**Kick-off: servo motor for small machine axes**

Builders of pick-and-place, packaging and assembly machines want a compact AC servo motor with built-in position feedback, to drive screws and belts from the 200 V class drives they already use. We make such components on our own lines and can pay for dedicated tooling at 100,000 motors a year. It is a mid-priced product: cost matters, but not above torque or life.

**It must fit**
- Standard 60 mm square face: pilot 50 h7, 3 mm high; four M5 screws on a 70 mm circle, put in from the motor side.
- Shaft 14 h6, 30 mm out, keyway for a 5 x 5 key, 20 mm long and open at the tip, M4 thread in the end.
- At most 145 mm behind the mounting face. Lead outlets may stand 15 mm above one side.
- At most 1.8 kg.

**It must do**
- 400 W: 1.27 N m at 3000 r/min, continuously, on 2.6 A; 3.82 N m peak on 7.8 A; 5000 r/min at most.
- Carry 196 N radially at the middle of the shaft's free length and 68 N axially either way, with a bearing life of 20,000 h at 3000 r/min.
- Report 2500 lines a turn, an index, and the commutation state at power-up, over three differential pairs from 5 V. Error within 5 arcminutes.

**Surroundings**
- 40 °C, bolted to an aluminium machine plate, no forced air. Insulation class B (130 °C).
- Dust, oil mist and splashes from any side.
- Two 300 mm leads, ending in the four-way and nine-way plugs of the customers' extension cables. Each takes a 50 N pull.
- A damaged lead must be replaceable without disturbing the rotor or the feedback's zero.

No holding brake in this version. Processes and suppliers are open.

---

## What the shaft and the drive ask

The rating fixes the electromagnetic task: 1.27 N m x 314 rad/s = 399 W, at 1.27 / 2.6 = 0.49 N m/A. At 5000 r/min that constant gives 0.49 x 524 / √3 = 148 V between lines, which a 200 V drive can still overcome.

The worst mechanical case is 196 N on the shaft, 15 mm in front of the mounting face, with 68 N pulling outward. The worst thermal case is continuous torque at 40 °C without a fan.

## Torque inside a 60 mm square

A 55 mm stator leaves 2.5 mm of housing at the flats. With a 30 mm bore and a 56 mm stack, the rated shear at the bore is 1.27 / 0.015 / (π x 0.030 x 0.056) = 16 kPa, reasonable without a fan.

| Choice | Taken | Alternative | Why it loses |
|---|---|---|---|
| Winding | 12 teeth, one coil each, ten poles; ends stand about 6 mm past the iron | Distributed coils | Crossing ends of about 15 mm add 18 mm: 153 mm, over the 145 |
| Core | Star of teeth dovetailed into a yoke ring | One piece, needle-wound | Coils come within 0.33 mm of each other; no nozzle for 0.56 mm wire passes |
| Core | Teeth tied at the bore | Twelve loose teeth | Each tooth's seat error enters a 0.45 mm running gap |
| Sensing | Optical disc | Magnet and chip on the shaft's end | Errors of some tenths of a degree, against 5 arcminutes |
| Disc's support | Two bearings of its own | Disc fixed straight to the motor shaft | Heat takes 0.09 mm of its 0.1 mm gap, as worked below |
| Housing | Extrusion between two end pieces | Cast pot with flange | 1° of draft over 88 mm is 1.5 mm a side, beside a 2.5 mm wall |

The bridges that tie the teeth are about 0.5 mm thick. They saturate, so each shunts roughly an eighth of what a 4 mm tooth can carry. That is the price of a true bore and of coils wound in the open.

Each coil has 47 turns of 0.56 mm wire; four in series make a phase of 1.85 Ω. Copper loss at 2.6 A is 3 x 2.6² x 1.85 = 38 W cold.

Twelve teeth and ten poles cog 60 times a turn, every 6°. Two magnet rows staggered by 3° cancel the main part. One rotor sheet serves both rows: its key lies 1.5° off a pole, and the front pack is turned over. At 5000 r/min a 4.0 g magnet pulls outward with 0.0040 x 0.0129 x 524² = 14 N, held by glue and a glass-tape wrap.

## Holding the stator when the housing grows

The 55.1 mm yoke is shrunk into a 55 H6 bore. At 110 °C the aluminium outgrows the steel by 12e-6 x 90 x 55 = 0.06 mm. With the bore at the top of its tolerance, about 0.02 mm of grip remains. A 3 x 3 x 6 key therefore backs it up: peak torque puts 3.82 / 0.027 = 140 N on the 3 x 0.3 mm where its flank meets the yoke, about 155 MPa, where the sheet yields at about 300 MPa.

## Bearings

A 6202 in front fixes the shaft; a 6001 behind slides against a 40 N wave washer. Their middles are 85.5 mm apart.

- Front: 196 x 111 / 85.5 = 254 N. Rear: 58 N.
- Shaft bending at the front bearing: 196 x 25.5 = 5.0 N m, or 15 MPa on 15 mm. The circlip's groove governs: 196 x 20 = 3.9 N m makes 14 MPa on 14.3 mm, or 55 MPa with a notch factor of 4. C45 endures about 250 MPa in rotating bending.
- Front equivalent load, with 68 + 40 N axial: 0.56 x 254 + 2 x 108 = 358 N. Life: (7650 / 358)³ million turns = 54,000 h at 3000 r/min.

A steel retainer behind the front bearing clamps its outer ring. Its 26 mm bore can't pass the 29.1 mm rotor, so it goes on from the front, just before the bearing. Three pegs then hold its threads in line with screws driven from outside.

## A 0.1 mm gap at the hot end

2500 lines at 12 mm radius have a pitch of 30 µm, so disc and mask must run 0.1 mm apart. The disc sits 107 mm behind the front bearing. Over 70 K the housing outgrows the shaft there by 12e-6 x 107 x 70 = 0.09 mm, and that leaves 0.01 mm of the gap.

So the encoder is a unit. Its hub runs in two bonded 688 bearings and rides on the shaft's 6 mm stub. A 0.2 mm spring plate stops the body turning but yields along the shaft. The hub's flats stand behind the board, so it can be turned to the magnets' zero while powered.

## Pieces and processes

A motor takes 336 core sheets, 34 million a year: stamping from strip, with dimples that lock each pack in the die.

| Pieces | Material | Process | What it asks of the shape |
|---|---|---|---|
| Front flange, rear bracket, encoder cover | Aluminium A380 | Die-cast, fits machined | Draft, cored hollows |
| Housing | Aluminium 6063-T6 | Extruded, bored, tapped | One section throughout |
| Tooth, yoke and rotor sheets | M400-50A, 0.5 mm | Stamped | Dimples; corners R0.25 at the dovetails |
| Shaft | Steel C45 | Turned, knurled, milled, ground | Steps that fall from a collar toward both ends |
| Balance rings, encoder hub | Aluminium 6061-T6 | Turned | Round, flats milled last |
| Bearing cover, retainer | Steel DC01 | Stamped | Even thickness |
| Spring plate | Spring steel 301 | Stamped, formed | Bends R0.8 |
| Bobbins | PBT-GF30 V0 | Injection moulded | Parting along the tooth |
| Encoder body | PPS-GF40 | Moulded, bored | Both bearings in one bore |
| Power cap, encoder outlet | PA6-GF30 V0 | Injection moulded | Draft, open undersides |
| Power seal, grommet | NBR | Rubber moulded | Squeeze limited by hard stops |
| Winding and encoder boards | FR4 | Etched | Flat, drilled |
| Nameplate | PET | Die-cut | Flat |

Bought: bearings, magnets, wire, films, glass disc and mask, lamp, receiver, plugs, O-rings, shaft seal, screws and small hardware.

## Leads that come off from outside

The power lead carries a crimped rectangular collar behind the cap's front wall. Its phases end in a keyed plug that drops through a slot in the housing into the winding board's socket. Earth has its own screw under the cap.

The encoder lead carries a hexagon sleeve in a matching pocket. A service loop lets the cover stand 40 mm back while the board's plug is mated.

## Assembly and service

1. Wind the bobbins, push them on the star, slide the yoke over, solder the winding board on and varnish.
2. Warm the housing, drop the stator in from the rear to its shoulder and set the key.
3. Build the rotor, magnetise and balance it, then add retainer, front bearing, circlip and rear bearing.
4. Screw the rotor to the flange, guide it into the stator, then fit washer and bracket.
5. Fit the power lead from above, with the motor shut.
6. Fit the encoder, lock the rotor with direct current, turn the hub to the index and clamp it. Slots in the spring plate trim 4° each way.
7. Plug in and close the cover.

## Check against the brief

- **Mounting face and shaft:** met: 60 mm square, pilot 50 x 3 mm, four 5.5 mm holes on 70 mm; shaft 14 x 30 mm, keyway 5 x 20 mm, M4. The housing's corner reliefs clear the M5 heads by 0.5 mm.
- **Length:** met, 134.7 of 145 mm. **Outlets:** met, 12.8 of 15 mm.
- **Mass:** open; the estimate of 1.67 kg is only 7% under the 1.8 kg allowed; to be weighed.
- **1.27 N m on 2.6 A:** not yet shown. At full heat a 52 mm stack would need about 2.75 A; the 56 mm stack needs 2.75 x 52 / 56 = 2.55 A, and 2.32 A cold.
- **3.82 N m on 7.8 A:** not shown either. At full heat 52 mm would give about 3.6 N m; 56 mm give 3.6 x 56 / 52 = 3.88 N m. Both torques clear their limits by under 2%, and the 52 mm figures are rough. A field calculation with saturated bridges must come before release, and both must be measured on a hot motor. If either falls short, the stack must grow; 10 mm of length are free, but at about 17 g per mm the mass limit allows only about 7 mm.
- **5000 r/min:** voltage suffices without load: the cold motor makes 1.27 / 2.32 x 524 / √3 = 166 V, under the drive's 200 V; to be tested under load.
- **Shaft loads and bearing life:** met by calculation, 54,000 h against 20,000 h; grease life to be tested.
- **Class B:** hot spot estimated at 124 °C, only 6 K in hand; to be tested. There is no temperature sensor, so the drive must guard against overload.
- **Feedback signals:** not met yet. The disc has 2500 lines, index and three commutation tracks, but the line driver that switches them onto three differential pairs isn't in the model; the encoder board must gain it. **5 arcminutes:** to be tested; a disc 0.004 mm off centre takes just over one of them.
- **Dust and splashes:** to be tested. The power seal is weakest behind its window, where 0.85 mm of rubber remains; if it leaks there, cap and seal must reach further back.
- **Leads:** met, about 300 mm with their four-way and nine-way plugs. **50 N pull:** to be tested at the crimps.
- **Lead replacement:** met; rotor and zero stay untouched.
- **Cost:** not costed. Centring mask and disc to microns is slow work.

The rear bearing slides in plain aluminium, which may wear. The encoder's own bearings keep that wear out of its optical gap; the seat itself must be measured after the grease-life test.

design.py (build123d, millimetres) builds the pieces and their assembly, and ends with product, the parts list, where each made piece names the folder of its shop programs. Its other words: bodies: what moves as one, the first standing still; joins: how the copies of a body hold; joints: a tree, each at 0 in the pose drawn; flexible: thin and springy; cables: drawn only; order: each copy with the way it comes from, and how far; show: about six seconds of the product at work; stands: false if it is held, hung or bolted down; mounted: what a wall, door or bench holds; part_of: the larger machine; in_place: wound, tied or threaded where it sits; carries: the load of its use; yearly: how many are made in a year; spec: the ratings, loads, sizes and flows of such a product; drives: what moves each axis; tools: tool points with their payload. Part 1 of 2:

FILE: design.py
"""AC servo motor: 60 mm frame, 400 W, 1.27 N m at 3000 r/min, ten poles, optical encoder, keyed shaft.

Pieces on the shaft's line are built with Z along it, toward the rear, and Y up.
A station (..._AT) is a distance from the mounting face.
"""
from math import cos, radians, sin, tan

from build123d import *


# ---- Frame
FRAME, LENGTH = 60, 134.7
FLAT, EDGE_R, RELIEF_R = 20, 2, 3.2  # the corner reliefs clear M5 socket heads
HOUSING_AT, BRACKET_AT, COVER_AT = 8.5, 96.7, 100.7
SCREW_NEAR, SCREW_FAR = 17, 27  # body screws stand in a pinwheel, the cover's in its mirror image
DRAFT, CORE_DRAFT, CAST_R, LEAD_IN = 1, 3, 0.6, 0.5
M2_CLEAR, M25_CLEAR, M3_CLEAR = 2.4, 2.9, 3.4
SPIGOT_D, SPIGOT_L, SPIGOT_PLAY = 53, 3.5, 0.04
CORD, GROOVE_W, GROOVE_DEPTH, GROOVE_FROM = 1, 1.3, 0.8, 1.2  # O-rings on the spigots

# ---- Front flange: the 60 mm servo face, pilot 50 h7 and four holes for M5 on a circle of 70
FLANGE_T, FLANGE_R = 7.5, 5
PILOT_D, PILOT_H, PILOT_CHAMFER = 50, 3, 0.3
MOUNT_CIRCLE, MOUNT_D = 70, 5.5
POCKET_W, POCKET_DEPTH = 6.6, 4.2
RECESS_D, RECESS_DEPTH = 47, 2.8
NOSE_TOP_D, NOSE_BASE_D, LIP_D = 29.6, 32, 17
SEAL_D, SEAL_W, SEAL_AT = 21, 3, 0.7
SHOULDER_D, BOSS_D, BOSS_END, WEB_T = 27, 41.4, 15.8, 2.5  # the bearing stands 0.2 proud of its boss, so the retainer clamps it
HOLLOW_D, LUG_W, LUG_REACH = 47.8, 5.8, 24.8
RETAINER_CIRCLE = 42

# ---- Bearings: bore, inner ring's rim, outside, width
FRONT_BEARING, FRONT_BEARING_AT = (15, 21.4, 35, 11), 5  # 6202
REAR_BEARING, REAR_BEARING_AT = (12, 17.1, 28, 8), 92  # 6001
DISH_T, DISH_RIM_D, DISH_TOP_D, DISH_BASE_D, DISH_H, DISH_HOLE_D = 0.8, 46.6, 33.8, 35.8, 3, 15.2
DISH_TOP_R, DISH_BASE_R = 2, 1
RETAINER_D, RETAINER_BORE, RETAINER_T = 50, 26, 2  # captive between bearing and balance ring, so it never meets the magnets
PEG_D, PEG_H, PEG_HOLE_D, PEG_HOLE_DEPTH, PEG_SINK_D = 3, 1.2, 3.2, 1.8, 4  # the retainer's pegs and their holes in the flange
CIRCLIP_D, CIRCLIP_T, CIRCLIP_GROOVE_W = 14.3, 1, 1.1  # DIN 471 for a shaft of 15
WAVE_D, WAVE_BORE, WAVE_T, WAVE_ROOM, WAVE_SQUEEZE = 27.5, 21.5, 0.3, 1.5, 0.15

# ---- Stator
# The die interlocks the sheets and counts them out as packs of 56 +-0.25.
# A motor maker's die drops rotor, star and yoke from one strip; this press frees one piece a stroke, so each has its own strip
TEETH, SHEET_T, SHEETS, STACK_AT = 12, 0.5, 112, 25.5
DIMPLE_D, DIMPLE_H, DIMPLES, STAR_DIMPLE_R, YOKE_DIMPLE_R, YOKE_DIMPLE_ANGLE = 1, 0.25, 6, 20, 26.3, 10
STATOR_D, STATOR_BORE, SHRINK_FIT, FIRST_TOOTH = 55, 30, 0.1, 90  # in a bore at the top of H6, 0.02 of the fit is left at 110 C
TOOTH_W, BRIDGE_T, SHOE_ANGLE, SHOE_END, YOKE_FROM = 4, 0.55, 11, 15.9, 24.5
TENON_NECK, TENON_W, TENON_H, TENON_PLAY, PUNCH_R = 2.6, 3.2, 1.1, 0.05, 0.25  # the shrink fit takes up 0.02 of the play, varnish the rest
LOCK_KEY, LOCK_KEY_L, LOCK_KEY_AT, LOCK_KEY_PLAY = 3, 6, 79.2, 0.04  # DIN 6885 A 3 x 3 x 6, through the housing into the yoke, under the power cap
BOBBIN_WALL, BOBBIN_END, BOBBIN_R, BOBBIN_DRAFT = 0.9, 2.3, 0.5, 0.5
FLANK_T = 0.19  # the bobbin's flanks are open and lined with film, which laps the end walls for a creepage of 2 from wire to tooth
BOBBIN_SEAT, SIDE_PLAY, END_PLAY, YOKE_ROOM = 0.05, 0.12, 0.7, 0.2  # a bobbin is seated on the shoe and on the pack's front end
LINER_T, LINER_L, LINER_R, LINER_FROM = 0.125, 66, 0.15, 4  # two films lie between phases; the creepage from wire to yoke is 3
COIL_GAP, COIL_BUILD, WIRE_D, WRAP_H, TURNS = 0.17, 3.4, 0.56, 0.8, 47
TERMINAL_W, TERMINAL_REACH, TERMINAL_FROM, TERMINAL_TO = 7.6, 25.8, 1.8, 5.5
PIN_D, PIN_L, PIN_DEPTH, PIN_OUT, PIN_ASIDE = 1, 5.2, 2.8, 24.5, 2.5  # the wraps stay 1.8 from the housing
BAND_D, BAND_L = 1.1, 2
RING_BOARD_D, RING_BOARD_BORE, RING_BOARD_T, PIN_HOLE_D = 53, 32, 1.2, 1.2
PHASE_PITCH, PHASE_ROW, PHASE_HOLE_D = 4, 18.6, 0.9
HEADER_ASIDE, HEADER_MOUTH, HEADER_W, HEADER_L, HEADER_H = -2, 22.6, 13, 5, 4  # the stator's socket
BLADE_W, BLADE_T, BLADE_LIFT, BLADE_IN, BLADE_OUT = 11, 2.7, 0.6, 3.5, 7.9  # its plug, which reaches up through the housing
STACK_L = SHEETS * SHEET_T
TOOTH_PITCH = 360 / TEETH
WINDOW_L = STACK_L + END_PLAY
BOBBIN_AT = STACK_AT - BOBBIN_SEAT + WINDOW_L / 2
RING_BOARD_AT = BOBBIN_AT + WINDOW_L / 2 + TERMINAL_TO + WRAP_H

# ---- Rotor; the shaft's end is 14 h6 with a keyway for a DIN 6885 key 5 x 5 and an M4 thread
SHAFT_D, SHAFT_OUT, TIP_CHAMFER = 14, 30, 1
KEY_W, KEYWAY_L, KEYWAY_DEPTH = 5, 20, 3
END_THREAD, END_THREAD_L, CENTRE_D = 4, 15, 4.6
JOURNAL_AT, COLLAR_D, CORE_SEAT_D, CORE_GRIP, NECK_D = 0.3, 19, 16, 0.04, 15
CORE_KEY_W, CORE_KEY_H, CORE_KEY_PLAY, CORE_KEYWAY_DEPTH, CORE_DIMPLE_R = 3, 0.7, 0.04, 0.9, 10
JOURNAL_END, STUB_D, STUB_PLAY, STUB_AT, STUB_THREAD_L = 100.5, 6, 0.02, 104.5, 8
POLES, ROWS, STAGGER, CORE_FLATS = 10, 2, 3, 23
MAGNET_W, MAGNET_T, MAGNET_EDGE, MAGNET_GAP, RIB_H, TAPE_T = 6.8, 2.9, 2.45, 0.08, 0.5, 0.15
BALANCE_D, BALANCE_T, BALANCE_LAND_D, BALANCE_RELIEF = 28, 2.5, 18.4, 0.4  # the reliefs leave the two rows of magnets 0.8 of end room
ROW_L = STACK_L / ROWS

# ---- Housing and rear bracket
HOUSING_L, BRACKET_T = BRACKET_AT - HOUSING_AT, COVER_AT - BRACKET_AT
PORT_THREAD_L, PORT_DEPTH = 9.5, 12
SLOT_AT, SLOT_L, SLOT_W, SLOT_R = RING_BOARD_AT + RING_BOARD_T + BLADE_LIFT + BLADE_T / 2, 3.5, 12.8, 1.6  # way for the stator's plug
SEAT_PLAY, REAR_BOSS_D, REAR_BOSS_OUT, REAR_HOLLOW_D, REAR_HOLE_D = 0.02, 34.4, 5, 48.4, 18
RIBS, RIB_R, RIB_W, RIB_TOP = 6, 21, 6.4, 2.5
SEAT_FLOOR = REAR_BEARING_AT + REAR_BEARING[3] + WAVE_ROOM - BRACKET_AT

# ---- Encoder cover: each notch has its side and floor from the middle, a radius and a depth
COVER_L, COVER_END_R = LENGTH - COVER_AT, 1
FRONT_NOTCH, REAR_NOTCH = (13, 23.2, 4, 5), (12.4, 22.4, 4.6, 6)
COVER_WALL, COVER_ROOM_D, COVER_DRAFT, MOUTH_L = 2.5, 52.2, 1.5, 4
SEAT_HEIGHT, SEAT_SIZE, SEAT_R, LEAD_HOLE_D = 29.1, 17, 2.6, 8
NUB_W, NUB_REACH, NUB_H, OUTLET_THREAD_L = 5, 2.8, 5, 5

# ---- Power outlet: X along the motor from the line of its screws, Z up from the housing
CAP_AT, CAP_H, CAP_R = 84.6, 12.8, 0.6
CAP_L, CAP_W, CAP_TOP_L, CAP_TOP_W, CAP_TOP_SHIFT = 21.2, 24.4, 20, 21.8, -0.35
CAP_SCREW, CAP_SEAT, CAP_NOTCH_W, CAP_NOTCH_DRAFT = 8.3, 8.5, 7, 4
POWER_D, POWER_H, GATEWAY_W, GATEWAY_R = 6.5, 6, 7.4, 3.4
CAP_WALL, SKIRT_T, REBATE_H, CAP_BOSS_D = 1.8, 0.9, 0.8, 5.2
GASKET_T, GRIP_W, GRIP_L, SADDLE_H, WINDOW_FROM, WINDOW_W = 1, 10, 2.7, 3.2, 3.2, 17.6
GRIP_SQUEEZE, SIDE_SQUEEZE, CHEEK_T = 0.5, 0.25, 0.9
ANCHOR_W, ANCHOR_H, ANCHOR_L, ANCHOR_PLAY = 11, 9.2, 2.2, 0.3  # the collar that is crimped on the lead
EARTH, LUG_D, LUG_T, LUG_L, LUG_TURN, BARREL_D, BARREL_H = (2.2, 2.6), 5.5, 0.8, 6, 42, 2.6, 3.6
LOCK_D, LOCK_BORE, LOCK_T = 6, 3.2, 0.6  # serrated washer, as pressed
CORE_D = 1.6  # 0.75 mm2
ANCHOR_FROM = CAP_WALL - CAP_L / 2 + ANCHOR_PLAY
GRIP_FROM = ANCHOR_FROM + ANCHOR_L

# ---- Encoder outlet
OUTLET_AT, OUTLET_L, OUTLET_W, OUTLET_H, OUTLET_R, OUTLET_TOP_R = 126.2, 15.6, 16.4, 7.7, 2.2, 1
OUTLET_SCREW, OUTLET_SEAT, OUTLET_NOTCH_R, OUTLET_DRAFT, OUTLET_LIFT = 5.4, 5.2, 2.2, 2, 1
SIGNAL_D = 5.8
CONE_BASE_D, CONE_TOP_D, CONE_H, GROMMET_SQUEEZE, GROMMET_PLUG = 9.4, 9, 3.2, 0.25, 2
SLEEVE_AF, SLEEVE_L, SLEEVE_PLAY, SLEEVE_TURN = 7.4, 3, 0.3, 45  # the hexagon that is crimped on the lead
FOOT_D = 4

# ---- Encoder: a unit on two bearings of its own, which rides on the shaft's stub and is held against turning by a spring plate.
# Heights are from the body's front face
ENCODER_AT = COVER_AT + SPIGOT_L
PLATE_T, PLATE_RISE, PLATE_BEND_R, PLATE_BEND_AT, PLATE_HOLE_D = 0.2, 4, 0.8, 17, 21.2
PLATE_TOP, PLATE_SHOULDER, PLATE_SCREW = (4, 17.5, 4), 15.5, 14
EAR_CIRCLE, EAR_REACH, EAR_W, EAR_R, EAR_SWING = 44, 24.8, 10, 1.5, 4
BODY_D, BODY_H, BODY_WALL, PAD_D, PAD_H, PAD_TOP = 38.4, 11.3, 1.6, 4.8, 0.8, 5.6
ENCODER_BEARING, BEARING_FROM, BARREL_FROM, BARREL_LIP_D, GLUE_PLAY = (8, 10.6, 16, 5), -3, -4, 14, 0.02  # 688
SHIM_D, SHIM_BORE, SHIM_T = 15.9, 14, 0.5  # between the outer rings, chosen in steps of 0.02 to set the disc's gap
POST_CIRCLE, POST_D, POST_HOLE_D, FIRST_POST = 40.6, 5.2, 1.8, 30
TRACK_R, LAMP_D, LAMP_SEAT, LAMP_H, CRADLE_D, CRADLE_H = 12, 4.7, 2.4, 4, 7.2, 7.8
LAMP_PITCH, LAMP_LEAD_D, LAMP_LEAD_R, LAMP_HOLE_D = 2.54, 0.45, 16.3, 0.7
MASK_W, MASK_L, MASK_T, DISC_GAP = 7, 5, 0.8, 0.1  # chrome faces chrome; at 30 um of pitch the shadow keeps 85% of its contrast
HUB_FROM, HUB_FLOOR, HUB_END, HUB_SHOULDER_D, HUB_RIM_D, HUB_RIM_T, HUB_FLATS, HUB_FLATS_L = -3.4, 5.5, 15.5, 10, 14, 0.9, 8, 2.2
DISC_D, DISC_BORE, DISC_T, DISC_PLAY = 30, 10, 1, 0.2  # the play is room to centre its track
RECEIVER, RECEIVER_T = 4, 0.9
BOARD_D, BOARD_T, BOARD_BORE, BOARD_FLAT, BOARD_NOTCH_D = 47, 1.6, 11, 19.4, 6
SOCKET_Y, SOCKET_W, SOCKET_L, SOCKET_H, SOCKET_PITCH = -12, 14.5, 4.05, 4.25, 1.25  # JST GH, nine ways
INSERT_W, INSERT_H, INSERT_IN, INSERT_OUT = 11.6, 3, 3, 2.7
BODY_AT = ENCODER_AT + PLATE_RISE + PLATE_T + PAD_H
BOARD_AT, STUB_END = BODY_AT + BODY_H, BODY_AT + HUB_FLOOR
BEARING_TO, HUB_SEAT = BEARING_FROM + 2 * ENCODER_BEARING[3] + SHIM_T, CRADLE_H + MASK_T + DISC_GAP

# ---- Nameplate and plugs (Mini-Universal MATE-N-LOK)
LABEL_AT, LABEL_L, LABEL_H, LABEL_R, LABEL_T = 63.6, 41, 23.5, 2.5, 0.2
PLUG_PITCH, SILO, SILO_L, PLUG_BODY_L = 4.14, 3.7, 9.5, 11.5
CLAMP_W, CLAMP_H, CLAMP_NECK, CLAMP_L = 19, 18, 12, 20
CLAMP_SCREW_AT, CLAMP_SCREW_ASIDE, CLAMP_HEAD_D, CLAMP_HEAD_H, CLAMP_SEAM = 4, 6, 4.6, 1.4, 0.3


# ---------------------------------------------------------------- shared outlines
def polar(r, angle):
    return r * cos(radians(angle)), r * sin(radians(angle))


def turn(point, angle):
    c, s = polar(1, angle)
    return point[0] * c - point[1] * s, point[0] * s + point[1] * c


def slope(depth, angle):
    return depth * tan(radians(angle))


BODY_SCREWS = [turn((SCREW_NEAR, SCREW_FAR), 90 * k) for k in range(4)]
COVER_SCREWS = [(-x, y) for x, y in BODY_SCREWS]
MOUNT_HOLES = [polar(MOUNT_CIRCLE / 2, 45 + 90 * k) for k in range(4)]
RETAINER_SCREWS = [polar(RETAINER_CIRCLE / 2, 90 + 120 * k) for k in range(3)]
RETAINER_PEGS = [(-x, -y) for x, y in RETAINER_SCREWS]
PLATE_SCREWS = [(0, PLATE_SCREW), (0, -PLATE_SCREW)]
EAR_SCREWS = [(EAR_CIRCLE / 2, 0), (-EAR_CIRCLE / 2, 0)]
POSTS = [polar(POST_CIRCLE / 2, FIRST_POST + 120 * k) for k in range(3)]
TOOTH_ANGLES = [FIRST_TOOTH + TOOTH_PITCH * k for k in range(TEETH)]
PINS = [turn((PIN_OUT, side * PIN_ASIDE), a) for a in TOOTH_ANGLES for side in (-1, 1)]  # start and end of each coil
PHASE_PADS = {phase: (HEADER_ASIDE + k * PHASE_PITCH, PHASE_ROW) for k, phase in ((0, "U"), (-1, "V"), (1, "W"))}
STAR_DIMPLES = [polar(STAR_DIMPLE_R, 360 / DIMPLES * k) for k in range(DIMPLES)]
YOKE_DIMPLES = [polar(YOKE_DIMPLE_R, YOKE_DIMPLE_ANGLE + 360 / DIMPLES * k) for k in range(DIMPLES)]
CORE_DIMPLES = [polar(CORE_DIMPLE_R, STAGGER / 2 + 720 / POLES * (k + 0.5)) for k in range(POLES // 2)]
CAP_SCREWS = [(0, CAP_SCREW), (0, -CAP_SCREW)]
OUTLET_SCREWS = [(-OUTLET_SCREW, OUTLET_SCREW), (OUTLET_SCREW, -OUTLET_SCREW)]
LAMP_LEADS = [(LAMP_LEAD_R, side * LAMP_PITCH / 2) for side in (-1, 1)]


def outline(corners, plane=Plane.XY):
    """A closed outline through (x, y) or (x, y, radius)."""
    with BuildSketch(plane) as sketch:
        Polygon(*[c[:2] for c in corners], align=None)
        for radius in {c[2] for c in corners if len(c) > 2}:
            round_ones = [Vector(*c[:2]) for c in corners if c[2:] == (radius,)]
            fillet([v for v in sketch.vertices() if any((Vector(v) - p).length < 1e-4 for p in round_ones)], radius)
    return sketch.sketch


def half_section(corners):
    """An outline of (radius, z), to be revolved about Z."""
    return outline(corners, Plane.XZ)


def body_corners():
    h = FRAME / 2
    quarter = [(h, FLAT, EDGE_R), (FLAT, FLAT, RELIEF_R), (FLAT, h, EDGE_R)]
    return [(*turn(c, 90 * k), c[2]) for k in range(4) for c in quarter]


def spigot(d, root, way):
    """The flank of a spigot in a bore d, from its root to its end: O-ring groove and lead-in."""
    r, floor = (d - SPIGOT_PLAY) / 2, d / 2 - GROOVE_DEPTH
    steps = [(r, 0), (r, GROOVE_FROM), (floor, GROOVE_FROM), (floor, GROOVE_FROM + GROOVE_W), (r, GROOVE_FROM + GROOVE_W),
             (r, SPIGOT_L - PILOT_CHAMFER), (r - PILOT_CHAMFER, SPIGOT_L)]
    return [(x, root + way * z) for x, z in steps]


def half_shear(places, d, height, thickness, way=1):
    """Pushes pegs out of a sheet that stands on z = 0, upward or (-1) downward; each leaves a pit behind it."""
    for level, mode in ((way, Mode.ADD), (-way, Mode.SUBTRACT)):
        with Locations(*[(x, y, (1 + level) * thickness / 2 + way * height / 2) for x, y in places]):
            Cylinder(d / 2, height, mode=mode)


# ---------------------------------------------------------------- front end
def flange_plate(stock=0):
    """The square plate with its screw pockets and the step under the housing; stock lies on both faces."""
    with BuildPart() as plate:
        with BuildSketch(Plane.XY.offset(FLANGE_T)):
            RectangleRounded(FRAME, FRAME, FLANGE_R)
        extrude(amount=-FLANGE_T - stock, taper=DRAFT)
        extrude(outline(body_corners(), Plane.XY.offset(FLANGE_T)), amount=HOUSING_AT - FLANGE_T + stock, dir=(0, 0, 1))
        with BuildSketch(Plane.XY.offset(POCKET_DEPTH)):
            with PolarLocations(0, 4), Locations((SCREW_NEAR, SCREW_FAR + POCKET_W / 2)):
                SlotCenterToCenter(POCKET_W, POCKET_W, rotation=90)
        extrude(amount=-POCKET_DEPTH - 1, taper=-CORE_DRAFT, mode=Mode.SUBTRACT)
    return plate.part


def flange_hollow():
    """The cored ring behind the web, broken by six lugs for the retainer's screws and pegs."""
    floor = RECESS_DEPTH + WEB_T
    lean = slope(BOSS_END + 1 - floor, CORE_DRAFT)
    with BuildPart() as hollow:
        revolve(half_section([(BOSS_D / 2, floor, 0.8), (HOLLOW_D / 2, floor, 0.8), (HOLLOW_D / 2 + lean, BOSS_END + 1),
                              (BOSS_D / 2 - lean, BOSS_END + 1)]), Axis.Z)
        add(flange_lugs(2), mode=Mode.SUBTRACT)
        fillet(hollow.edges(Select.NEW).filter_by(lambda e: e.center().Z < BOSS_END), CAST_R)
    return hollow.part


def flange_lugs(stock=0):
    lean = slope(stock, 2 * DRAFT)
    with BuildPart() as lugs:
        with BuildSketch(Plane.XY.offset(BOSS_END + stock)):
            with PolarLocations(LUG_REACH - LUG_W / 2, 6, 90):
                RectangleRounded(LUG_W - 2 * lean, LUG_W - 2 * lean, 1.2 - lean)
        extrude(amount=RECESS_DEPTH + WEB_T - 1 - BOSS_END - stock, taper=-2 * DRAFT)
    return lugs.part


def flange_bore():
    seat, seal_end = FRONT_BEARING[2] / 2, SEAL_AT + SEAL_W
    return [(seat + LEAD_IN, BOSS_END), (seat, BOSS_END - LEAD_IN), (seat, FRONT_BEARING_AT), (SHOULDER_D / 2, FRONT_BEARING_AT),
            (SHOULDER_D / 2, seal_end), (SEAL_D / 2 + PILOT_CHAMFER, seal_end), (SEAL_D / 2, seal_end - PILOT_CHAMFER),
            (SEAL_D / 2, SEAL_AT), (LIP_D / 2, SEAL_AT), (LIP_D / 2, 0)]


def make_front_flange():
    pilot, recess, c = PILOT_D / 2, RECESS_D / 2, PILOT_CHAMFER
    between = (BOSS_D + HOLLOW_D) / 4
    with BuildPart() as flange:
        add(flange_plate())
        # pilot ring and the recess inside it
        revolve(half_section([(recess, 0), (recess, c - PILOT_H), (recess + c, -PILOT_H), (pilot - c, -PILOT_H), (pilot, c - PILOT_H), (pilot, 0)]), Axis.Z)
        revolve(half_section([(NOSE_TOP_D / 2, 0), (recess, 0), (recess, RECESS_DEPTH), (NOSE_BASE_D / 2, RECESS_DEPTH, 0.8)]), Axis.Z, mode=Mode.SUBTRACT)
        # spigot and bearing boss
        revolve(half_section([(0, HOUSING_AT), *spigot(SPIGOT_D, HOUSING_AT, 1), (between, HOUSING_AT + SPIGOT_L), (between, BOSS_END), (0, BOSS_END)]), Axis.Z)
        add(flange_hollow(), mode=Mode.SUBTRACT)
        add(flange_lugs())
        revolve(half_section([(0, BOSS_END), *flange_bore(), (0, 0)]), Axis.Z, mode=Mode.SUBTRACT)
        for places, d in ((MOUNT_HOLES, MOUNT_D), (BODY_SCREWS, M3_CLEAR), (RETAINER_SCREWS, M2_CLEAR)):
            with Locations(*places):
                Hole(d / 2)
        with Locations(Plane.XY.offset(BOSS_END)), Locations(*RETAINER_PEGS):
            CounterSinkHole(PEG_HOLE_D / 2, PEG_SINK_D / 2, PEG_HOLE_DEPTH, 90)
    return flange.part


def dish_face(back, rim=DISH_RIM_D / 2):
    """The front (0) or the back (1) of the bearing cover, from its axis outward; the rim's back is z = 0."""
    shift = back * DISH_T * tan(radians(Vector(1, 0).get_angle(Vector((DISH_BASE_D - DISH_TOP_D) / 2, DISH_H)) / 2))
    z = (back - 1) * DISH_T
    return [(0, z - DISH_H), (DISH_TOP_D / 2 - shift, z - DISH_H, DISH_TOP_R - back * DISH_T),
            (DISH_BASE_D / 2 - shift, z, DISH_BASE_R + back * DISH_T), (rim, z)]


def make_bearing_cover():
    with BuildPart() as cover:
        revolve(half_section(dish_face(0) + dish_face(1)[::-1]), Axis.Z)
        Hole(DISH_HOLE_D / 2)
        with Locations(*RETAINER_SCREWS):
            Hole(M2_CLEAR / 2)
    return cover.part


def make_bearing_retainer():  # three pegs centre and clock it in the flange
    with BuildPart() as retainer:
        with BuildSketch():
            Circle(RETAINER_D / 2)
            Circle(RETAINER_BORE / 2, mode=Mode.SUBTRACT)
        extrude(amount=RETAINER_T)
        with Locations(*RETAINER_SCREWS):
            Hole(2 / 2)  # M2
        half_shear(RETAINER_PEGS, PEG_D, PEG_H, RETAINER_T, -1)
    return retainer.part


# ---------------------------------------------------------------- housing and rear end
def housing_bore():
    front, rear, shoulder = SPIGOT_D / 2, STATOR_D / 2, STACK_AT - HOUSING_AT
    return [(rear + LEAD_IN, HOUSING_L), (rear, HOUSING_L - 2 * LEAD_IN), (rear, shoulder), (front, shoulder), (front, 2 * LEAD_IN), (front + LEAD_IN, 0)]


def tapped(d, pitch, thread_l, depth, top, way):
    """Half the section of a blind tapped hole that enters at z = top and runs along way."""
    core = (d - pitch) / 2
    steps = [(0, 0), (d / 2, 0), (d / 2, thread_l), (core, thread_l), (core, depth), (0, depth + slope(core, 20))]
    return half_section([(r, top + way * z) for r, z in steps])


def tapped_hole(*sizes):
    with BuildPart() as hole:
        revolve(tapped(*sizes), Axis.Z)
    return hole.part


def make_housing():
    top = Plane((0, FRAME / 2, -HOUSING_AT), x_dir=(0, 0, 1), z_dir=(0, 1, 0))
    with BuildPart() as housing:
        extrude(outline(body_corners()), amount=HOUSING_L, dir=(0, 0, 1))
        revolve(half_section([(0, HOUSING_L), *housing_bore(), (0, 0)]), Axis.Z, mode=Mode.SUBTRACT)
        with Locations(*BODY_SCREWS):
            add(tapped_hole(3, 0.5, PORT_THREAD_L, PORT_DEPTH, 0, 1), mode=Mode.SUBTRACT)
        with Locations(*BODY_SCREWS, *COVER_SCREWS):
            add(tapped_hole(3, 0.5, PORT_THREAD_L, PORT_DEPTH, HOUSING_L, -1), mode=Mode.SUBTRACT)
        # under the power cap: the plug's slot, the key's slot and the threads
        with BuildSketch(top):
            with Locations((SLOT_AT, HEADER_ASIDE)):
                RectangleRounded(SLOT_L, SLOT_W, SLOT_R)
            with Locations((LOCK_KEY_AT, 0)):
                SlotOverall(LOCK_KEY_L + LOCK_KEY_PLAY, LOCK_KEY + LOCK_KEY_PLAY)
            with Locations((CAP_AT, 0)), Locations(*CAP_SCREWS):
                Circle(2.5 / 2)  # M2.5
            with Locations((CAP_AT, 0)), Locations(EARTH):
                Circle(3 / 2)  # M3
        extrude(amount=-FLAT / 2, mode=Mode.SUBTRACT)
    return housing.part


def bracket_hollow():
    """The cored ring round the rear bearing's boss, with six ribs on its floor."""
    top = -REAR_BOSS_OUT - 1
    lean = slope(SEAT_FLOOR - top, CORE_DRAFT)
    with BuildPart() as hollow:
        revolve(half_section([(REAR_BOSS_D / 2, SEAT_FLOOR, 0.8), (REAR_HOLLOW_D / 2, SEAT_FLOOR, 0.8), (REAR_HOLLOW_D / 2 + lean, top),
                              (REAR_BOSS_D / 2 - lean, top)]), Axis.Z)
        with BuildSketch(Plane.XY.offset(RIB_TOP)):
            with PolarLocations(RIB_R, RIBS):
                Rectangle(2 * RIB_W, RIB_W)
        extrude(amount=BRACKET_T, taper=-2 * CORE_DRAFT, mode=Mode.SUBTRACT)
        fillet(hollow.edges(Select.NEW), CAST_R)
    return hollow.part


def bracket_bore():
    seat, back = (REAR_BEARING[2] + SEAT_PLAY) / 2, BRACKET_T + SPIGOT_L
    return [(seat + LEAD_IN, -REAR_BOSS_OUT), (seat, LEAD_IN - REAR_BOSS_OUT), (seat, SEAT_FLOOR), (REAR_HOLE_D / 2, SEAT_FLOOR), (REAR_HOLE_D / 2, back)]


def make_rear_bracket():
    back = BRACKET_T + SPIGOT_L
    with BuildPart() as bracket:
        extrude(outline(body_corners()), amount=BRACKET_T, dir=(0, 0, 1), taper=DRAFT)
        # a spigot to each side and the bearing's boss
        revolve(half_section([(0, -REAR_BOSS_OUT), (RIB_R, -REAR_BOSS_OUT), (RIB_R, -SPIGOT_L), *spigot(STATOR_D, 0, -1)[::-1],
                              *spigot(SPIGOT_D, BRACKET_T, 1), (0, back)]), Axis.Z)
        add(bracket_hollow(), mode=Mode.SUBTRACT)
        revolve(half_section([(0, -REAR_BOSS_OUT), *bracket_bore(), (0, back)]), Axis.Z, mode=Mode.SUBTRACT)
        for places, d in ((BODY_SCREWS + COVER_SCREWS, M3_CLEAR), (EAR_SCREWS, 2.5)):
            with Locations(*places):
                Hole(d / 2)
    return bracket.part


def notch(sizes, mirrored):
    """Room for four screw heads, each cut from the corner of a lug."""
    side, floor, radius, _ = sizes
    with BuildSketch() as notches:
        with PolarLocations(0, 4), Locations(((side + FLAT / 2) * (-1 if mirrored else 1), floor + FLAT / 2)):
            RectangleRounded(FLAT, FLAT, radius)
    return notches.sketch


def cover_shell(stock=0):
    """The cover's outside, with the notches for its own screws; stock lies on the rim."""
    seat = COVER_L - REAR_NOTCH[3]
    with BuildPart() as shell:
        extrude(outline(body_corners()), amount=COVER_L, dir=(0, 0, 1), taper=DRAFT)
        fillet(shell.edges().group_by(Axis.Z)[-1], COVER_END_R)
        extrude(Pos(0, 0, seat) * notch(REAR_NOTCH, True), amount=REAR_NOTCH[3] + 1, taper=-2 * DRAFT, mode=Mode.SUBTRACT)
        if stock:
            extrude(outline(body_corners()), amount=stock, dir=(0, 0, -1))
    return shell.part


def cover_room():
    """What the core forms: the encoder's room and the notches over the bracket's screws."""
    floor, mouth = COVER_L - COVER_WALL, COVER_ROOM_D / 2
    with BuildPart() as room:
        revolve(half_section([(0, -1), (mouth + slope(1, COVER_DRAFT), -1), (mouth - slope(floor, COVER_DRAFT), floor, 1.5), (0, floor)]), Axis.Z)
        # two nubs keep the holes of the outlet's screws blind
        for along, aside in OUTLET_SCREWS:
            start = OUTLET_AT - COVER_AT + along - NUB_REACH
            with BuildSketch(Plane((aside, mouth, start))):
                RectangleRounded(NUB_W, 2 * NUB_H, 1.5)
            extrude(amount=floor + 1 - start, taper=-CORE_DRAFT, mode=Mode.SUBTRACT)
            fillet(room.edges(Select.NEW), CAST_R)
        extrude(Pos(0, 0, FRONT_NOTCH[3]) * notch(FRONT_NOTCH, False), amount=-FRONT_NOTCH[3] - 1, taper=-CORE_DRAFT)
    return room.part


def make_encoder_cover():
    seat = Plane((0, SEAT_HEIGHT, OUTLET_AT - COVER_AT), x_dir=(0, 0, 1), z_dir=(0, 1, 0))
    mouth = SPIGOT_D / 2
    with BuildPart() as cover:
        add(cover_shell())
        add(cover_room(), mode=Mode.SUBTRACT)
        revolve(half_section([(0, 0), (mouth + LEAD_IN, 0), (mouth, LEAD_IN), (mouth, MOUTH_L), (0, MOUTH_L)]), Axis.Z, mode=Mode.SUBTRACT)
        with Locations(*COVER_SCREWS):
            Hole(M3_CLEAR / 2)
        # the outlet's seat, the lead's hole and two M2 threads
        with BuildSketch(seat):
            with Locations((SEAT_R, 0)):
                RectangleRounded(SEAT_SIZE + 2 * SEAT_R, SEAT_SIZE, SEAT_R)
        extrude(amount=1, mode=Mode.SUBTRACT)
        with Locations(seat):
            Hole(LEAD_HOLE_D / 2, depth=2 * NUB_H)
            with Locations(*OUTLET_SCREWS):
                add(tapped_hole(2, 0.4, OUTLET_THREAD_L, OUTLET_THREAD_L + 1.2, 0, -1), mode=Mode.SUBTRACT)
    return cover.part


def make_nameplate():
    with BuildPart() as plate:
        with BuildSketch():
            RectangleRounded(LABEL_L, LABEL_H, LABEL_R)
        extrude(amount=LABEL_T)
    return plate.part


# ---------------------------------------------------------------- stator
def around(half, count):
    """Corners all round, from those on one side of the X axis."""
    one = [(c[0], -c[1], *c[2:]) for c in half[::-1] if c[1]] + half
    return [(*turn(c, 360 / count * k), *c[2:]) for k in range(count) for c in one]


def tooth_corners():
    half = [(YOKE_FROM + TENON_H, TENON_W / 2), (YOKE_FROM, TENON_NECK / 2), (YOKE_FROM, TOOTH_W / 2), (SHOE_END, TOOTH_W / 2),
            polar(STATOR_BORE / 2 + BRIDGE_T, SHOE_ANGLE)]
    return around([(*c, PUNCH_R) for c in half], TEETH)


def yoke_corners():
    flat = YOKE_FROM + TENON_PLAY
    half = [(flat + TENON_H, TENON_W / 2 + TENON_PLAY), (flat, TENON_NECK / 2 + TENON_PLAY)]
    one = [(half[1][0], -half[1][1]), (half[0][0], -half[0][1]), *half, (flat, slope(flat, TOOTH_PITCH / 2))]
    return [(*turn(c, TOOTH_PITCH * k), PUNCH_R) for k in range(TEETH) for c in one]


def yoke_groove():
    """The corners of the groove for the stator's key, behind the first tooth."""
    floor, half = FRAME / 2 - LOCK_KEY - LOCK_KEY_PLAY, LOCK_KEY / 2 + LOCK_KEY_PLAY
    return [(floor, -half, 0.1), (floor + 1.2, -half, 0.1), (floor + 1.2, half, 0.1), (floor, half, 0.1)]


def make_tooth_lamination():  # twelve teeth, tied at the bore by bridges that saturate
    with BuildPart() as sheet:
        extrude(outline(tooth_corners()), amount=SHEET_T, dir=(0, 0, 1))
        Hole(STATOR_BORE / 2)
        half_shear(STAR_DIMPLES, DIMPLE_D, DIMPLE_H, SHEET_T)
    return sheet.part


def make_yoke_lamination():  # dovetail seats inside, the key's groove outside
    with BuildPart() as sheet:
        with BuildSketch():
            Circle((STATOR_D + SHRINK_FIT) / 2)
            add(outline(yoke_corners()), mode=Mode.SUBTRACT)
            add(outline(yoke_groove()), mode=Mode.SUBTRACT)
        extrude(amount=SHEET_T)
        half_shear(YOKE_DIMPLES, DIMPLE_D, DIMPLE_H, SHEET_T)
    return sheet.part


def make_stator_key():
    with BuildPart() as key:
        with BuildSketch():
            SlotOverall(LOCK_KEY_L, LOCK_KEY)
        extrude(amount=-LOCK_KEY)
        chamfer(key.edges().filter_by(Plane.XY), 0.15)
    return key.part


BOBBIN_FROM, BOBBIN_TO = SHOE_END + BOBBIN_SEAT, YOKE_FROM - YOKE_ROOM
TUBE_W, TUBE_L = TOOTH_W + 2 * SIDE_PLAY, WINDOW_L + 2 * BOBBIN_END
COIL_FROM, COIL_TO = BOBBIN_FROM + BOBBIN_WALL + FLANK_T, BOBBIN_TO - BOBBIN_WALL - FLANK_T
FLANK_L, TERMINAL_TOP = TUBE_L - 2 * BOBBIN_R, WINDOW_L / 2 + TERMINAL_TO


def sector_width(x):
    """The width that one coil may fill at the distance x from the axis."""
    return 2 * (slope(x, TOOTH_PITCH / 2) - COIL_GAP)


def bobbin_passage(past=0):
    with BuildPart() as passage:
        with BuildSketch(Plane.YZ.offset(BOBBIN_FROM)):
            Rectangle(TUBE_W, WINDOW_L)
        extrude(amount=BOBBIN_TO - BOBBIN_FROM + past, taper=-BOBBIN_DRAFT)
    return passage.part


def bobbin_blank():
    """The bobbin without its holes: X from the motor's axis outward, z = 0 in the middle of its window."""
    with BuildPart() as blank:
        with BuildSketch(Plane.YZ.offset(BOBBIN_FROM + BOBBIN_WALL / 2)):
            RectangleRounded(TUBE_W, TUBE_L, BOBBIN_R)
        extrude(amount=BOBBIN_TO - BOBBIN_FROM - BOBBIN_WALL)
        # two cheeks, drafted to each side of the parting; the inner one is bevelled to the sector, so that it backs every turn
        outer = BOBBIN_TO - BOBBIN_WALL
        for x, reach, edge in ((BOBBIN_FROM, TUBE_L / 2 + BOBBIN_END, BOBBIN_FROM + BOBBIN_WALL), (outer, TERMINAL_TOP - BOBBIN_SEAT, outer)):
            with BuildSketch(Plane.XZ):
                with Locations((x + BOBBIN_WALL / 2, 0)):
                    Rectangle(BOBBIN_WALL, 2 * reach)
            extrude(amount=sector_width(edge) / 2, both=True, taper=BOBBIN_DRAFT)
        sector = [(x, sector_width(x) / 2) for x in (STATOR_BORE / 2, STATOR_D / 2)]
        extrude(outline([(x, -y) for x, y in sector] + sector[::-1]), amount=STACK_L, both=True, mode=Mode.INTERSECT)
        # the block for the two pins
        with BuildSketch(Plane.XZ):
            with Locations((BOBBIN_TO - BOBBIN_WALL / 2, TERMINAL_TOP)):
                Rectangle(TERMINAL_REACH - BOBBIN_TO + BOBBIN_WALL / 2, TERMINAL_TO - TERMINAL_FROM, align=(Align.MIN, Align.MAX))
        extrude(amount=TERMINAL_W / 2, both=True, taper=BOBBIN_DRAFT)
    return blank.part


def make_bobbin():  # two cheeks, joined by the end walls; it is wound on a mandrel that fills its passage
    with BuildPart() as bobbin:
        add(bobbin_blank())
        add(bobbin_passage(), mode=Mode.SUBTRACT)
        with Locations((PIN_OUT, PIN_ASIDE, TERMINAL_TOP), (PIN_OUT, -PIN_ASIDE, TERMINAL_TOP)):
            Hole(PIN_D / 2, depth=PIN_DEPTH)
    return bobbin.part


def make_coil():  # six layers, drawn as the room that they fill, with both ends wrapped round the pins
    lined, level = TUBE_W + 2 * FLANK_T, TERMINAL_TOP + WRAP_H / 2
    full = (lined / 2 + COIL_BUILD + COIL_GAP) / slope(1, TOOTH_PITCH / 2)  # from here outward the sector has room for all layers
    with BuildPart() as coil:
        for x in (COIL_FROM, full, COIL_TO):
            build = min((sector_width(x) - lined) / 2, COIL_BUILD)
            with BuildSketch(Plane.YZ.offset(x)):
                RectangleRounded(lined + 2 * build, TUBE_L + 2 * build, BOBBIN_R + build)
        loft(ruled=True)
        with BuildSketch(Plane.YZ):
            RectangleRounded(lined, TUBE_L, BOBBIN_R)
        extrude(amount=STATOR_D, mode=Mode.SUBTRACT)
        for y in (-PIN_ASIDE, PIN_ASIDE):
            with BuildLine() as lead:
                FilletPolyline((COIL_TO - 1, y, TUBE_L / 2 + 1), (COIL_TO - 1, y, level), (PIN_OUT - PIN_D / 2 - WIRE_D / 2, y, level), radius=WIRE_D)
            with BuildSketch(Plane(lead.line @ 0, z_dir=(0, 0, 1))):
                Circle(WIRE_D / 2)
            sweep(path=lead.line)
            with Locations((PIN_OUT, y, level)):
                Cylinder(PIN_D / 2 + WIRE_D, WRAP_H)
                Cylinder(PIN_D / 2, WRAP_H, mode=Mode.SUBTRACT)
    return coil.part


def make_flank_liner():  # a channel of film that shuts one flank of a bobbin and lies on both cheeks
    floor, low, high = TUBE_W / 2, sector_width(BOBBIN_FROM + BOBBIN_WALL) / 2, sector_width(COIL_TO) / 2
    outside = [(COIL_FROM - FLANK_T, low), (COIL_FROM - FLANK_T, floor), (COIL_TO + FLANK_T, floor), (COIL_TO + FLANK_T, high)]
    inside = [(COIL_TO, high), (COIL_TO, floor + FLANK_T), (COIL_FROM, floor + FLANK_T), (COIL_FROM, low)]
    with BuildPart() as liner:
        extrude(outline(outside + inside), amount=FLANK_L / 2, both=True)
    return liner.part


def make_slot_liner():  # a length of tape along one side of a coil, folded round the outer cheek
    toe, lift = BOBBIN_FROM + LINER_R, LINER_T / cos(radians(TOOTH_PITCH / 2))
    inside = [(BOBBIN_TO, LINER_FROM), (BOBBIN_TO, sector_width(BOBBIN_TO) / 2, LINER_R), (toe, sector_width(toe) / 2)]
    outside = [(toe, sector_width(toe) / 2 + lift), (BOBBIN_TO + LINER_T, sector_width(BOBBIN_TO + LINER_T) / 2 + lift, LINER_R + LINER_T),
               (BOBBIN_TO + LINER_T, LINER_FROM)]
    with BuildPart() as liner:
        extrude(outline(inside + outside), amount=LINER_L / 2, both=True)
    return liner.part


def make_terminal_pin():  # a knurled band bites into the bobbin
    with BuildPart() as pin:
        Cylinder(PIN_D / 2, PIN_L, align=(Align.CENTER, Align.CENTER, Align.MIN))
        chamfer(pin.edges().filter_by(GeomType.CIRCLE), 0.15)
        with Locations((0, 0, PIN_DEPTH / 2)):
            Cylinder(BAND_D / 2, BAND_L)
    return pin.part


def make_winding_board():
    with BuildPart() as board:
        with BuildSketch():
            Circle(RING_BOARD_D / 2)
            for places, d in (([(0, 0)], RING_BOARD_BORE), (PINS, PIN_HOLE_D), (PHASE_PADS.values(), PHASE_HOLE_D)):
                with Locations(*places):
                    Circle(d / 2, mode=Mode.SUBTRACT)
        extrude(amount=RING_BOARD_T)
    return board.part


def blade_outline():
    """The section of the stator's plug, keyed by two bevels."""
    half, top = BLADE_W / 2, BLADE_LIFT + BLADE_T
    return outline([(-half, BLADE_LIFT), (half, BLADE_LIFT), (half, top - 0.8), (half - 0.8, top), (0.8 - half, top), (-half, top - 0.8)], Plane.XZ)


def make_stator_socket():  # its mouth is y = 0
    with BuildPart() as socket:
        Box(HEADER_W, HEADER_L, HEADER_H, align=(Align.CENTER, Align.MAX, Align.MIN))
        extrude(blade_outline(), amount=BLADE_IN, dir=(0, -1, 0), mode=Mode.SUBTRACT)
    return socket.part


def make_stator_plug():  # it carries the cores past the housing's edge and the pins' tips
    with BuildPart() as plug:
        extrude(blade_outline(), amount=BLADE_IN, dir=(0, -1, 0))
        extrude(blade_outline(), amount=BLADE_OUT, dir=(0, 1, 0))
        chamfer(plug.edges().group_by(Axis.Y)[0], PILOT_CHAMFER)
        with Locations(Plane.XZ.offset(-BLADE_OUT)), Locations((0, BLADE_LIFT + BLADE_T / 2)), GridLocations(PHASE_PITCH, 1, 3, 1):
            Cylinder(CORE_D / 2, BLADE_OUT, mode=Mode.SUBTRACT)
    return plug.part


# ---------------------------------------------------------------- rotor
def shaft_profile():
    """(radius, station) from the tip to the encoder's end."""
    end, front, rear, seat = SHAFT_D / 2, FRONT_BEARING[0] / 2, REAR_BEARING[0] / 2, (CORE_SEAT_D + CORE_GRIP) / 2
    collar, stub, c = COLLAR_D / 2, (STUB_D - STUB_PLAY) / 2, LEAD_IN
    collar_at, seat_at, seat_end = FRONT_BEARING_AT + FRONT_BEARING[3], STACK_AT - BALANCE_T, STACK_AT + STACK_L + BALANCE_T + 1
    return [(end - TIP_CHAMFER, -SHAFT_OUT), (end, TIP_CHAMFER - SHAFT_OUT), (end, JOURNAL_AT), (front, JOURNAL_AT + 2 * c),
            (front, collar_at), (collar, collar_at), (collar, seat_at), (seat, seat_at), (seat, seat_end - 2 * c), (NECK_D / 2, seat_end),
            (NECK_D / 2, REAR_BEARING_AT), (rear, REAR_BEARING_AT), (rear, JOURNAL_END - c), (rear - c, JOURNAL_END), (stub, STUB_AT),
            (stub, STUB_END - c), (stub - c, STUB_END)]


def make_shaft():
    with BuildPart() as shaft:
        revolve(half_section([(0, -SHAFT_OUT), *shaft_profile(), (0, STUB_END)]), Axis.Z)
        # the circlip's groove
        with BuildSketch(Plane.XZ):
            with Locations((CIRCLIP_D / 2, FRONT_BEARING_AT)):
                Rectangle(1, CIRCLIP_GROOVE_W, align=(Align.MIN, Align.MAX))
        revolve(axis=Axis.Z, mode=Mode.SUBTRACT)
        with BuildSketch(Plane.XZ.offset(SHAFT_D / 2 - KEYWAY_DEPTH)):
            with Locations((0, -SHAFT_OUT)):
                SlotOverall(2 * KEYWAY_L, KEY_W, rotation=90)
        extrude(amount=KEYWAY_DEPTH, mode=Mode.SUBTRACT)
        # the core's keyway runs out through the neck
        with BuildSketch(Plane.XZ.offset(CORE_SEAT_D / 2 - CORE_KEYWAY_DEPTH)):
            with Locations((0, (STACK_AT + REAR_BEARING_AT) / 2)):
                SlotCenterToCenter(REAR_BEARING_AT - STACK_AT, CORE_KEY_W, rotation=90)
        extrude(amount=2 * CORE_KEYWAY_DEPTH, mode=Mode.SUBTRACT)
        revolve(half_section([(0, -SHAFT_OUT), (CENTRE_D / 2, -SHAFT_OUT), (0, slope(CENTRE_D / 2, 60) - SHAFT_OUT)]), Axis.Z, mode=Mode.SUBTRACT)
        revolve(tapped(END_THREAD, 0.7, END_THREAD_L, END_THREAD_L + 3, -SHAFT_OUT, 1), Axis.Z, mode=Mode.SUBTRACT)
        revolve(tapped(3, 0.5, STUB_THREAD_L, STUB_THREAD_L + 2, STUB_END, -1), Axis.Z, mode=Mode.SUBTRACT)
    return shaft.part


def row_angle(row):
    return 90 + (row - 0.5) * STAGGER


def core_corners():
    flat, seat = CORE_FLATS / 2, MAGNET_W / 2 + MAGNET_GAP
    return [turn(corner, STAGGER / 2) for corner in around([(flat, seat), (flat + RIB_H, seat)], POLES)]


def core_key():
    """The corners of the tab in the core's bore."""
    tip, half = CORE_SEAT_D / 2 - CORE_KEY_H, (CORE_KEY_W - CORE_KEY_PLAY) / 2
    return [(tip, -half), (CORE_DIMPLE_R, -half), (CORE_DIMPLE_R, half), (tip, half)]


def make_rotor_lamination():
    """Ten flats, with ribs between them that place the magnets. The key lies half the stagger off a pole, and the front pack is turned over."""
    with BuildPart() as sheet:
        extrude(outline(core_corners()), amount=SHEET_T, dir=(0, 0, 1))
        Hole(CORE_SEAT_D / 2)
        extrude(outline(core_key()), amount=SHEET_T, dir=(0, 0, 1))
        half_shear(CORE_DIMPLES, DIMPLE_D, DIMPLE_H, SHEET_T)
    return sheet.part


def make_magnet():  # its crown follows the bore
    with BuildPart() as magnet:
        with BuildSketch():
            with BuildLine():
                Polyline((MAGNET_EDGE, -MAGNET_W / 2), (0, -MAGNET_W / 2), (0, MAGNET_W / 2), (MAGNET_EDGE, MAGNET_W / 2))
                ThreePointArc((MAGNET_EDGE, MAGNET_W / 2), (MAGNET_T, 0), (MAGNET_EDGE, -MAGNET_W / 2))
            make_face()
        extrude(amount=ROW_L, dir=(0, 0, 1))
    return magnet.part


def ring(d, bore, height, edge=0):
    with BuildPart() as part:
        with BuildSketch():
            Circle(d / 2)
            Circle(bore / 2, mode=Mode.SUBTRACT)
        extrude(amount=height)
        if edge:
            chamfer(part.edges().filter_by(GeomType.CIRCLE), edge)
    return part.part


def make_magnet_wrap():  # taut over the crowns of each row, and turned round outside
    rise = MAGNET_T - MAGNET_EDGE
    crown = ((MAGNET_W / 2) ** 2 + rise ** 2) / (2 * rise)
    with BuildPart() as wrap:
        Cylinder(CORE_FLATS / 2 + MAGNET_T + TAPE_T, STACK_L, align=(Align.CENTER, Align.CENTER, Align.MIN))
        for row in range(ROWS):
            with BuildSketch(Plane.XY.offset(row * ROW_L)):
                RegularPolygon(CORE_FLATS / 2 + MAGNET_T - crown, POLES, rotation=row_angle(row))
                offset(amount=crown)
            extrude(amount=ROW_L, mode=Mode.SUBTRACT)
    return wrap.part


def make_balance_ring():  # only its land bears on the core; drilled as each rotor needs it
    inner, land, outer, c = CORE_SEAT_D / 2, BALANCE_LAND_D / 2, BALANCE_D / 2, PILOT_CHAMFER
    face = BALANCE_T - BALANCE_RELIEF
    with BuildPart() as balance:
        revolve(half_section([(inner + c, 0), (outer - c, 0), (outer, c), (outer, face - c), (outer - c, face), (land, face), (land, BALANCE_T),
                              (inner + c, BALANCE_T), (inner, BALANCE_T - c), (inner, c)]), Axis.Z)
    return balance.part


# ---------------------------------------------------------------- outlets
def cap_block(inset, bottom, top):
    """The cap's tapered block, less inset all round, between two heights."""
    with BuildPart() as block:
        for z in (bottom, top):
            k = z / CAP_H
            with BuildSketch(Plane((k * CAP_TOP_SHIFT, 0, z))):
                RectangleRounded(CAP_L + k * (CAP_TOP_L - CAP_L) - 2 * inset, CAP_W + k * (CAP_TOP_W - CAP_W) - 2 * inset, CAP_R)
        loft(ruled=True)
    return block.part


def cap_slots(width, z):
    """A round-ended slot from each screw out through the cap's side."""
    with BuildSketch(Plane.XY.offset(z)) as slots:
        with Locations(*[(x, 2 * y) for x, y in CAP_SCREWS]):
            SlotCenterToCenter(2 * CAP_SCREW, width, rotation=90)
    return slots.sketch

def cap_shell():
    with BuildPart() as shell:
        add(cap_block(0, 0, CAP_H))
        fillet(shell.edges().group_by(Axis.Z)[-1], CAP_R - 0.2)
        extrude(cap_slots(CAP_NOTCH_W, CAP_SEAT), amount=CAP_H, taper=-CAP_NOTCH_DRAFT, mode=Mode.SUBTRACT)
    return shell.part


def make_power_cap():
    with BuildPart() as room:
        add(cap_block(CAP_WALL, 0, CAP_H - CAP_WALL))
        fillet(room.edges().group_by(Axis.Z)[-1], CAP_R - 0.1)
        extrude(cap_slots(CAP_NOTCH_W + 3, CAP_SEAT - CAP_WALL), amount=CAP_H, taper=-CAP_NOTCH_DRAFT, mode=Mode.SUBTRACT)
        extrude(cap_slots(CAP_BOSS_D, REBATE_H), amount=CAP_SEAT, taper=-DRAFT, mode=Mode.SUBTRACT)
        # two stepped cheeks hold the lead's collar against push and twist, and squeeze the seal's block from the sides, as the roof does from above
        outside, step = ANCHOR_W / 2 + ANCHOR_PLAY + CHEEK_T, GRIP_FROM + ANCHOR_PLAY
        for start, inside in ((ANCHOR_FROM - 1, outside - CHEEK_T), (step, GRIP_W / 2 - SIDE_SQUEEZE)):
            with BuildSketch(Plane((start, 0, REBATE_H))):
                with GridLocations(1, inside + outside, 1, 2):
                    Rectangle(GRIP_FROM + GRIP_L - start, outside - inside, align=(Align.MIN, Align.CENTER))
            extrude(amount=CAP_H, taper=-DRAFT, mode=Mode.SUBTRACT)
        add(cap_block(SKIRT_T, 0, REBATE_H))
    with BuildPart() as cap:
        add(cap_shell())
        add(room.part, mode=Mode.SUBTRACT)
        # the lead's gateway
        with BuildSketch(Plane.YZ.offset(-CAP_L / 2 - 1)):
            with BuildLine():
                Polyline((GATEWAY_R, POWER_H), (GATEWAY_W / 2, 0), (-GATEWAY_W / 2, 0), (-GATEWAY_R, POWER_H))
                ThreePointArc((-GATEWAY_R, POWER_H), (0, POWER_H + GATEWAY_R), (GATEWAY_R, POWER_H))
            make_face()
        extrude(amount=CAP_WALL + 2, dir=(1, 0, 0), mode=Mode.SUBTRACT)
        with Locations(*CAP_SCREWS):
            Hole(M25_CLEAR / 2)
    return cap.part


def power_seal_blank():
    """Gasket, the block that seals round the lead, and the saddle that shuts the gateway under it."""
    low = (Align.MIN, Align.CENTER, Align.MIN)
    with BuildPart() as blank:
        with BuildSketch():
            RectangleRounded(CAP_L - 2 * SKIRT_T - 0.2, CAP_W - 2 * SKIRT_T - 0.2, CAP_R)
        extrude(amount=GASKET_T)
        with BuildSketch():
            with Locations((GRIP_FROM + GRIP_L / 2, 0)):
                Rectangle(GRIP_L, GRIP_W)
        extrude(amount=CAP_H - CAP_WALL + GRIP_SQUEEZE, taper=DRAFT)
        with Locations((CAP_R - CAP_L / 2, 0)):
            Box(CAP_WALL - CAP_R, 2 * GATEWAY_R + 0.4, SADDLE_H, align=low)
        with Locations(*CAP_SCREWS):
            Hole(M25_CLEAR / 2)
        # a window for the stator's plug and the earth lug
        with BuildSketch():
            with Locations((WINDOW_FROM, 0)):
                RectangleRounded(SLOT_AT + SLOT_L / 2 - CAP_AT - WINDOW_FROM, WINDOW_W, CAP_R, align=(Align.MIN, Align.CENTER))
            with Locations(EARTH):
                Circle(LOCK_D / 2 + 0.3)
        extrude(amount=GASKET_T, mode=Mode.SUBTRACT)
    return blank.part


def make_power_seal():
    with BuildPart() as seal:
        add(power_seal_blank())
        with Locations(Plane.YZ), Locations((0, POWER_H)):
            Hole(POWER_D / 2)
    return seal.part


def make_power_anchor():  # a pull on the lead sets it against the cap's front wall
    with BuildPart() as anchor:
        with BuildSketch(Plane.YZ):
            RectangleRounded(ANCHOR_W, ANCHOR_H, CAP_R)
            Circle(POWER_D / 2, mode=Mode.SUBTRACT)
        extrude(amount=ANCHOR_L)
    return anchor.part


def outlet_notches(z):
    """The two corners that the outlet's screws take."""
    side = 2 * (OUTLET_SCREW + OUTLET_NOTCH_R)
    with BuildSketch(Plane.XY.offset(z)) as notches:
        with Locations(*[(2 * x, 2 * y) for x, y in OUTLET_SCREWS]):
            RectangleRounded(side, side, OUTLET_NOTCH_R)
    return notches.sketch


def outlet_shell():
    with BuildPart() as shell:
        with BuildSketch():
            RectangleRounded(OUTLET_L, OUTLET_W, OUTLET_R)
        extrude(amount=OUTLET_H, taper=OUTLET_DRAFT)
        fillet(shell.edges().group_by(Axis.Z)[-1], OUTLET_TOP_R)
        extrude(outlet_notches(OUTLET_SEAT), amount=OUTLET_H, taper=-OUTLET_DRAFT, mode=Mode.SUBTRACT)
    return shell.part


def make_encoder_outlet():
    with BuildPart() as outlet:
        add(outlet_shell())
        # the grommet's seat, and two corners cored out
        Cone(CONE_BASE_D / 2, CONE_TOP_D / 2, CONE_H, align=(Align.CENTER, Align.CENTER, Align.MIN), mode=Mode.SUBTRACT)
        with Locations(*[(x - 0.4 * x / OUTLET_SCREW, -y + 0.4 * y / OUTLET_SCREW) for x, y in OUTLET_SCREWS]):
            Cone(M2_CLEAR / 2, 1, OUTLET_SEAT, align=(Align.CENTER, Align.CENTER, Align.MIN), mode=Mode.SUBTRACT)
        # a hexagon under the roof holds the lead's sleeve against pull and twist
        with BuildSketch(Plane.XY.offset(CONE_H)):
            RegularPolygon((SLEEVE_AF + SLEEVE_PLAY) / 2, 6, major_radius=False, rotation=SLEEVE_TURN)
        extrude(amount=SLEEVE_L, taper=DRAFT, mode=Mode.SUBTRACT)
        Hole(SIGNAL_D / 2 + 0.1)
        # a foot under each screw bears on the cover and limits the grommet's squeeze
        with Locations(*OUTLET_SCREWS):
            Cone(FOOT_D / 2 - slope(OUTLET_LIFT, OUTLET_DRAFT), FOOT_D / 2, OUTLET_LIFT, align=(Align.CENTER, Align.CENTER, Align.MAX))
            Hole(M2_CLEAR / 2)
    return outlet.part


def make_encoder_anchor():
    with BuildPart() as sleeve:
        with BuildSketch():
            RegularPolygon(SLEEVE_AF / 2, 6, major_radius=False, rotation=SLEEVE_TURN)
            Circle(SIGNAL_D / 2, mode=Mode.SUBTRACT)
        extrude(amount=SLEEVE_L)
    return sleeve.part


def make_encoder_grommet():
    with BuildPart() as grommet:
        with BuildSketch():
            RectangleRounded(OUTLET_L - 0.4, OUTLET_W - 0.4, OUTLET_R)
            add(outlet_notches(0), mode=Mode.SUBTRACT)
        extrude(amount=OUTLET_LIFT + GROMMET_SQUEEZE)
        revolve(half_section([(0, -GROMMET_PLUG), (LEAD_HOLE_D / 2 - 0.2, -GROMMET_PLUG), (LEAD_HOLE_D / 2, 0), (CONE_BASE_D / 2 + GROMMET_SQUEEZE, OUTLET_LIFT),
                              (CONE_TOP_D / 2 + GROMMET_SQUEEZE, OUTLET_LIFT + CONE_H), (0, OUTLET_LIFT + CONE_H)]), Axis.Z)
        Hole(SIGNAL_D / 2)
    return grommet.part


# ---------------------------------------------------------------- encoder
def plate_corners(reach, *radius):
    """The spring plate's outline in the flat, with its two legs ending at reach."""
    quarter = [(reach, EAR_W / 2, *radius), (PLATE_SHOULDER, EAR_W / 2, 1), PLATE_TOP]
    half = quarter + [(-c[0], *c[1:]) for c in quarter[::-1]]
    return half + [(-c[0], -c[1], *c[2:]) for c in half]


EAR_FROM = PLATE_BEND_AT + 2 * PLATE_BEND_R + PLATE_T
EAR_SLOT = slope(EAR_CIRCLE / 2, EAR_SWING)
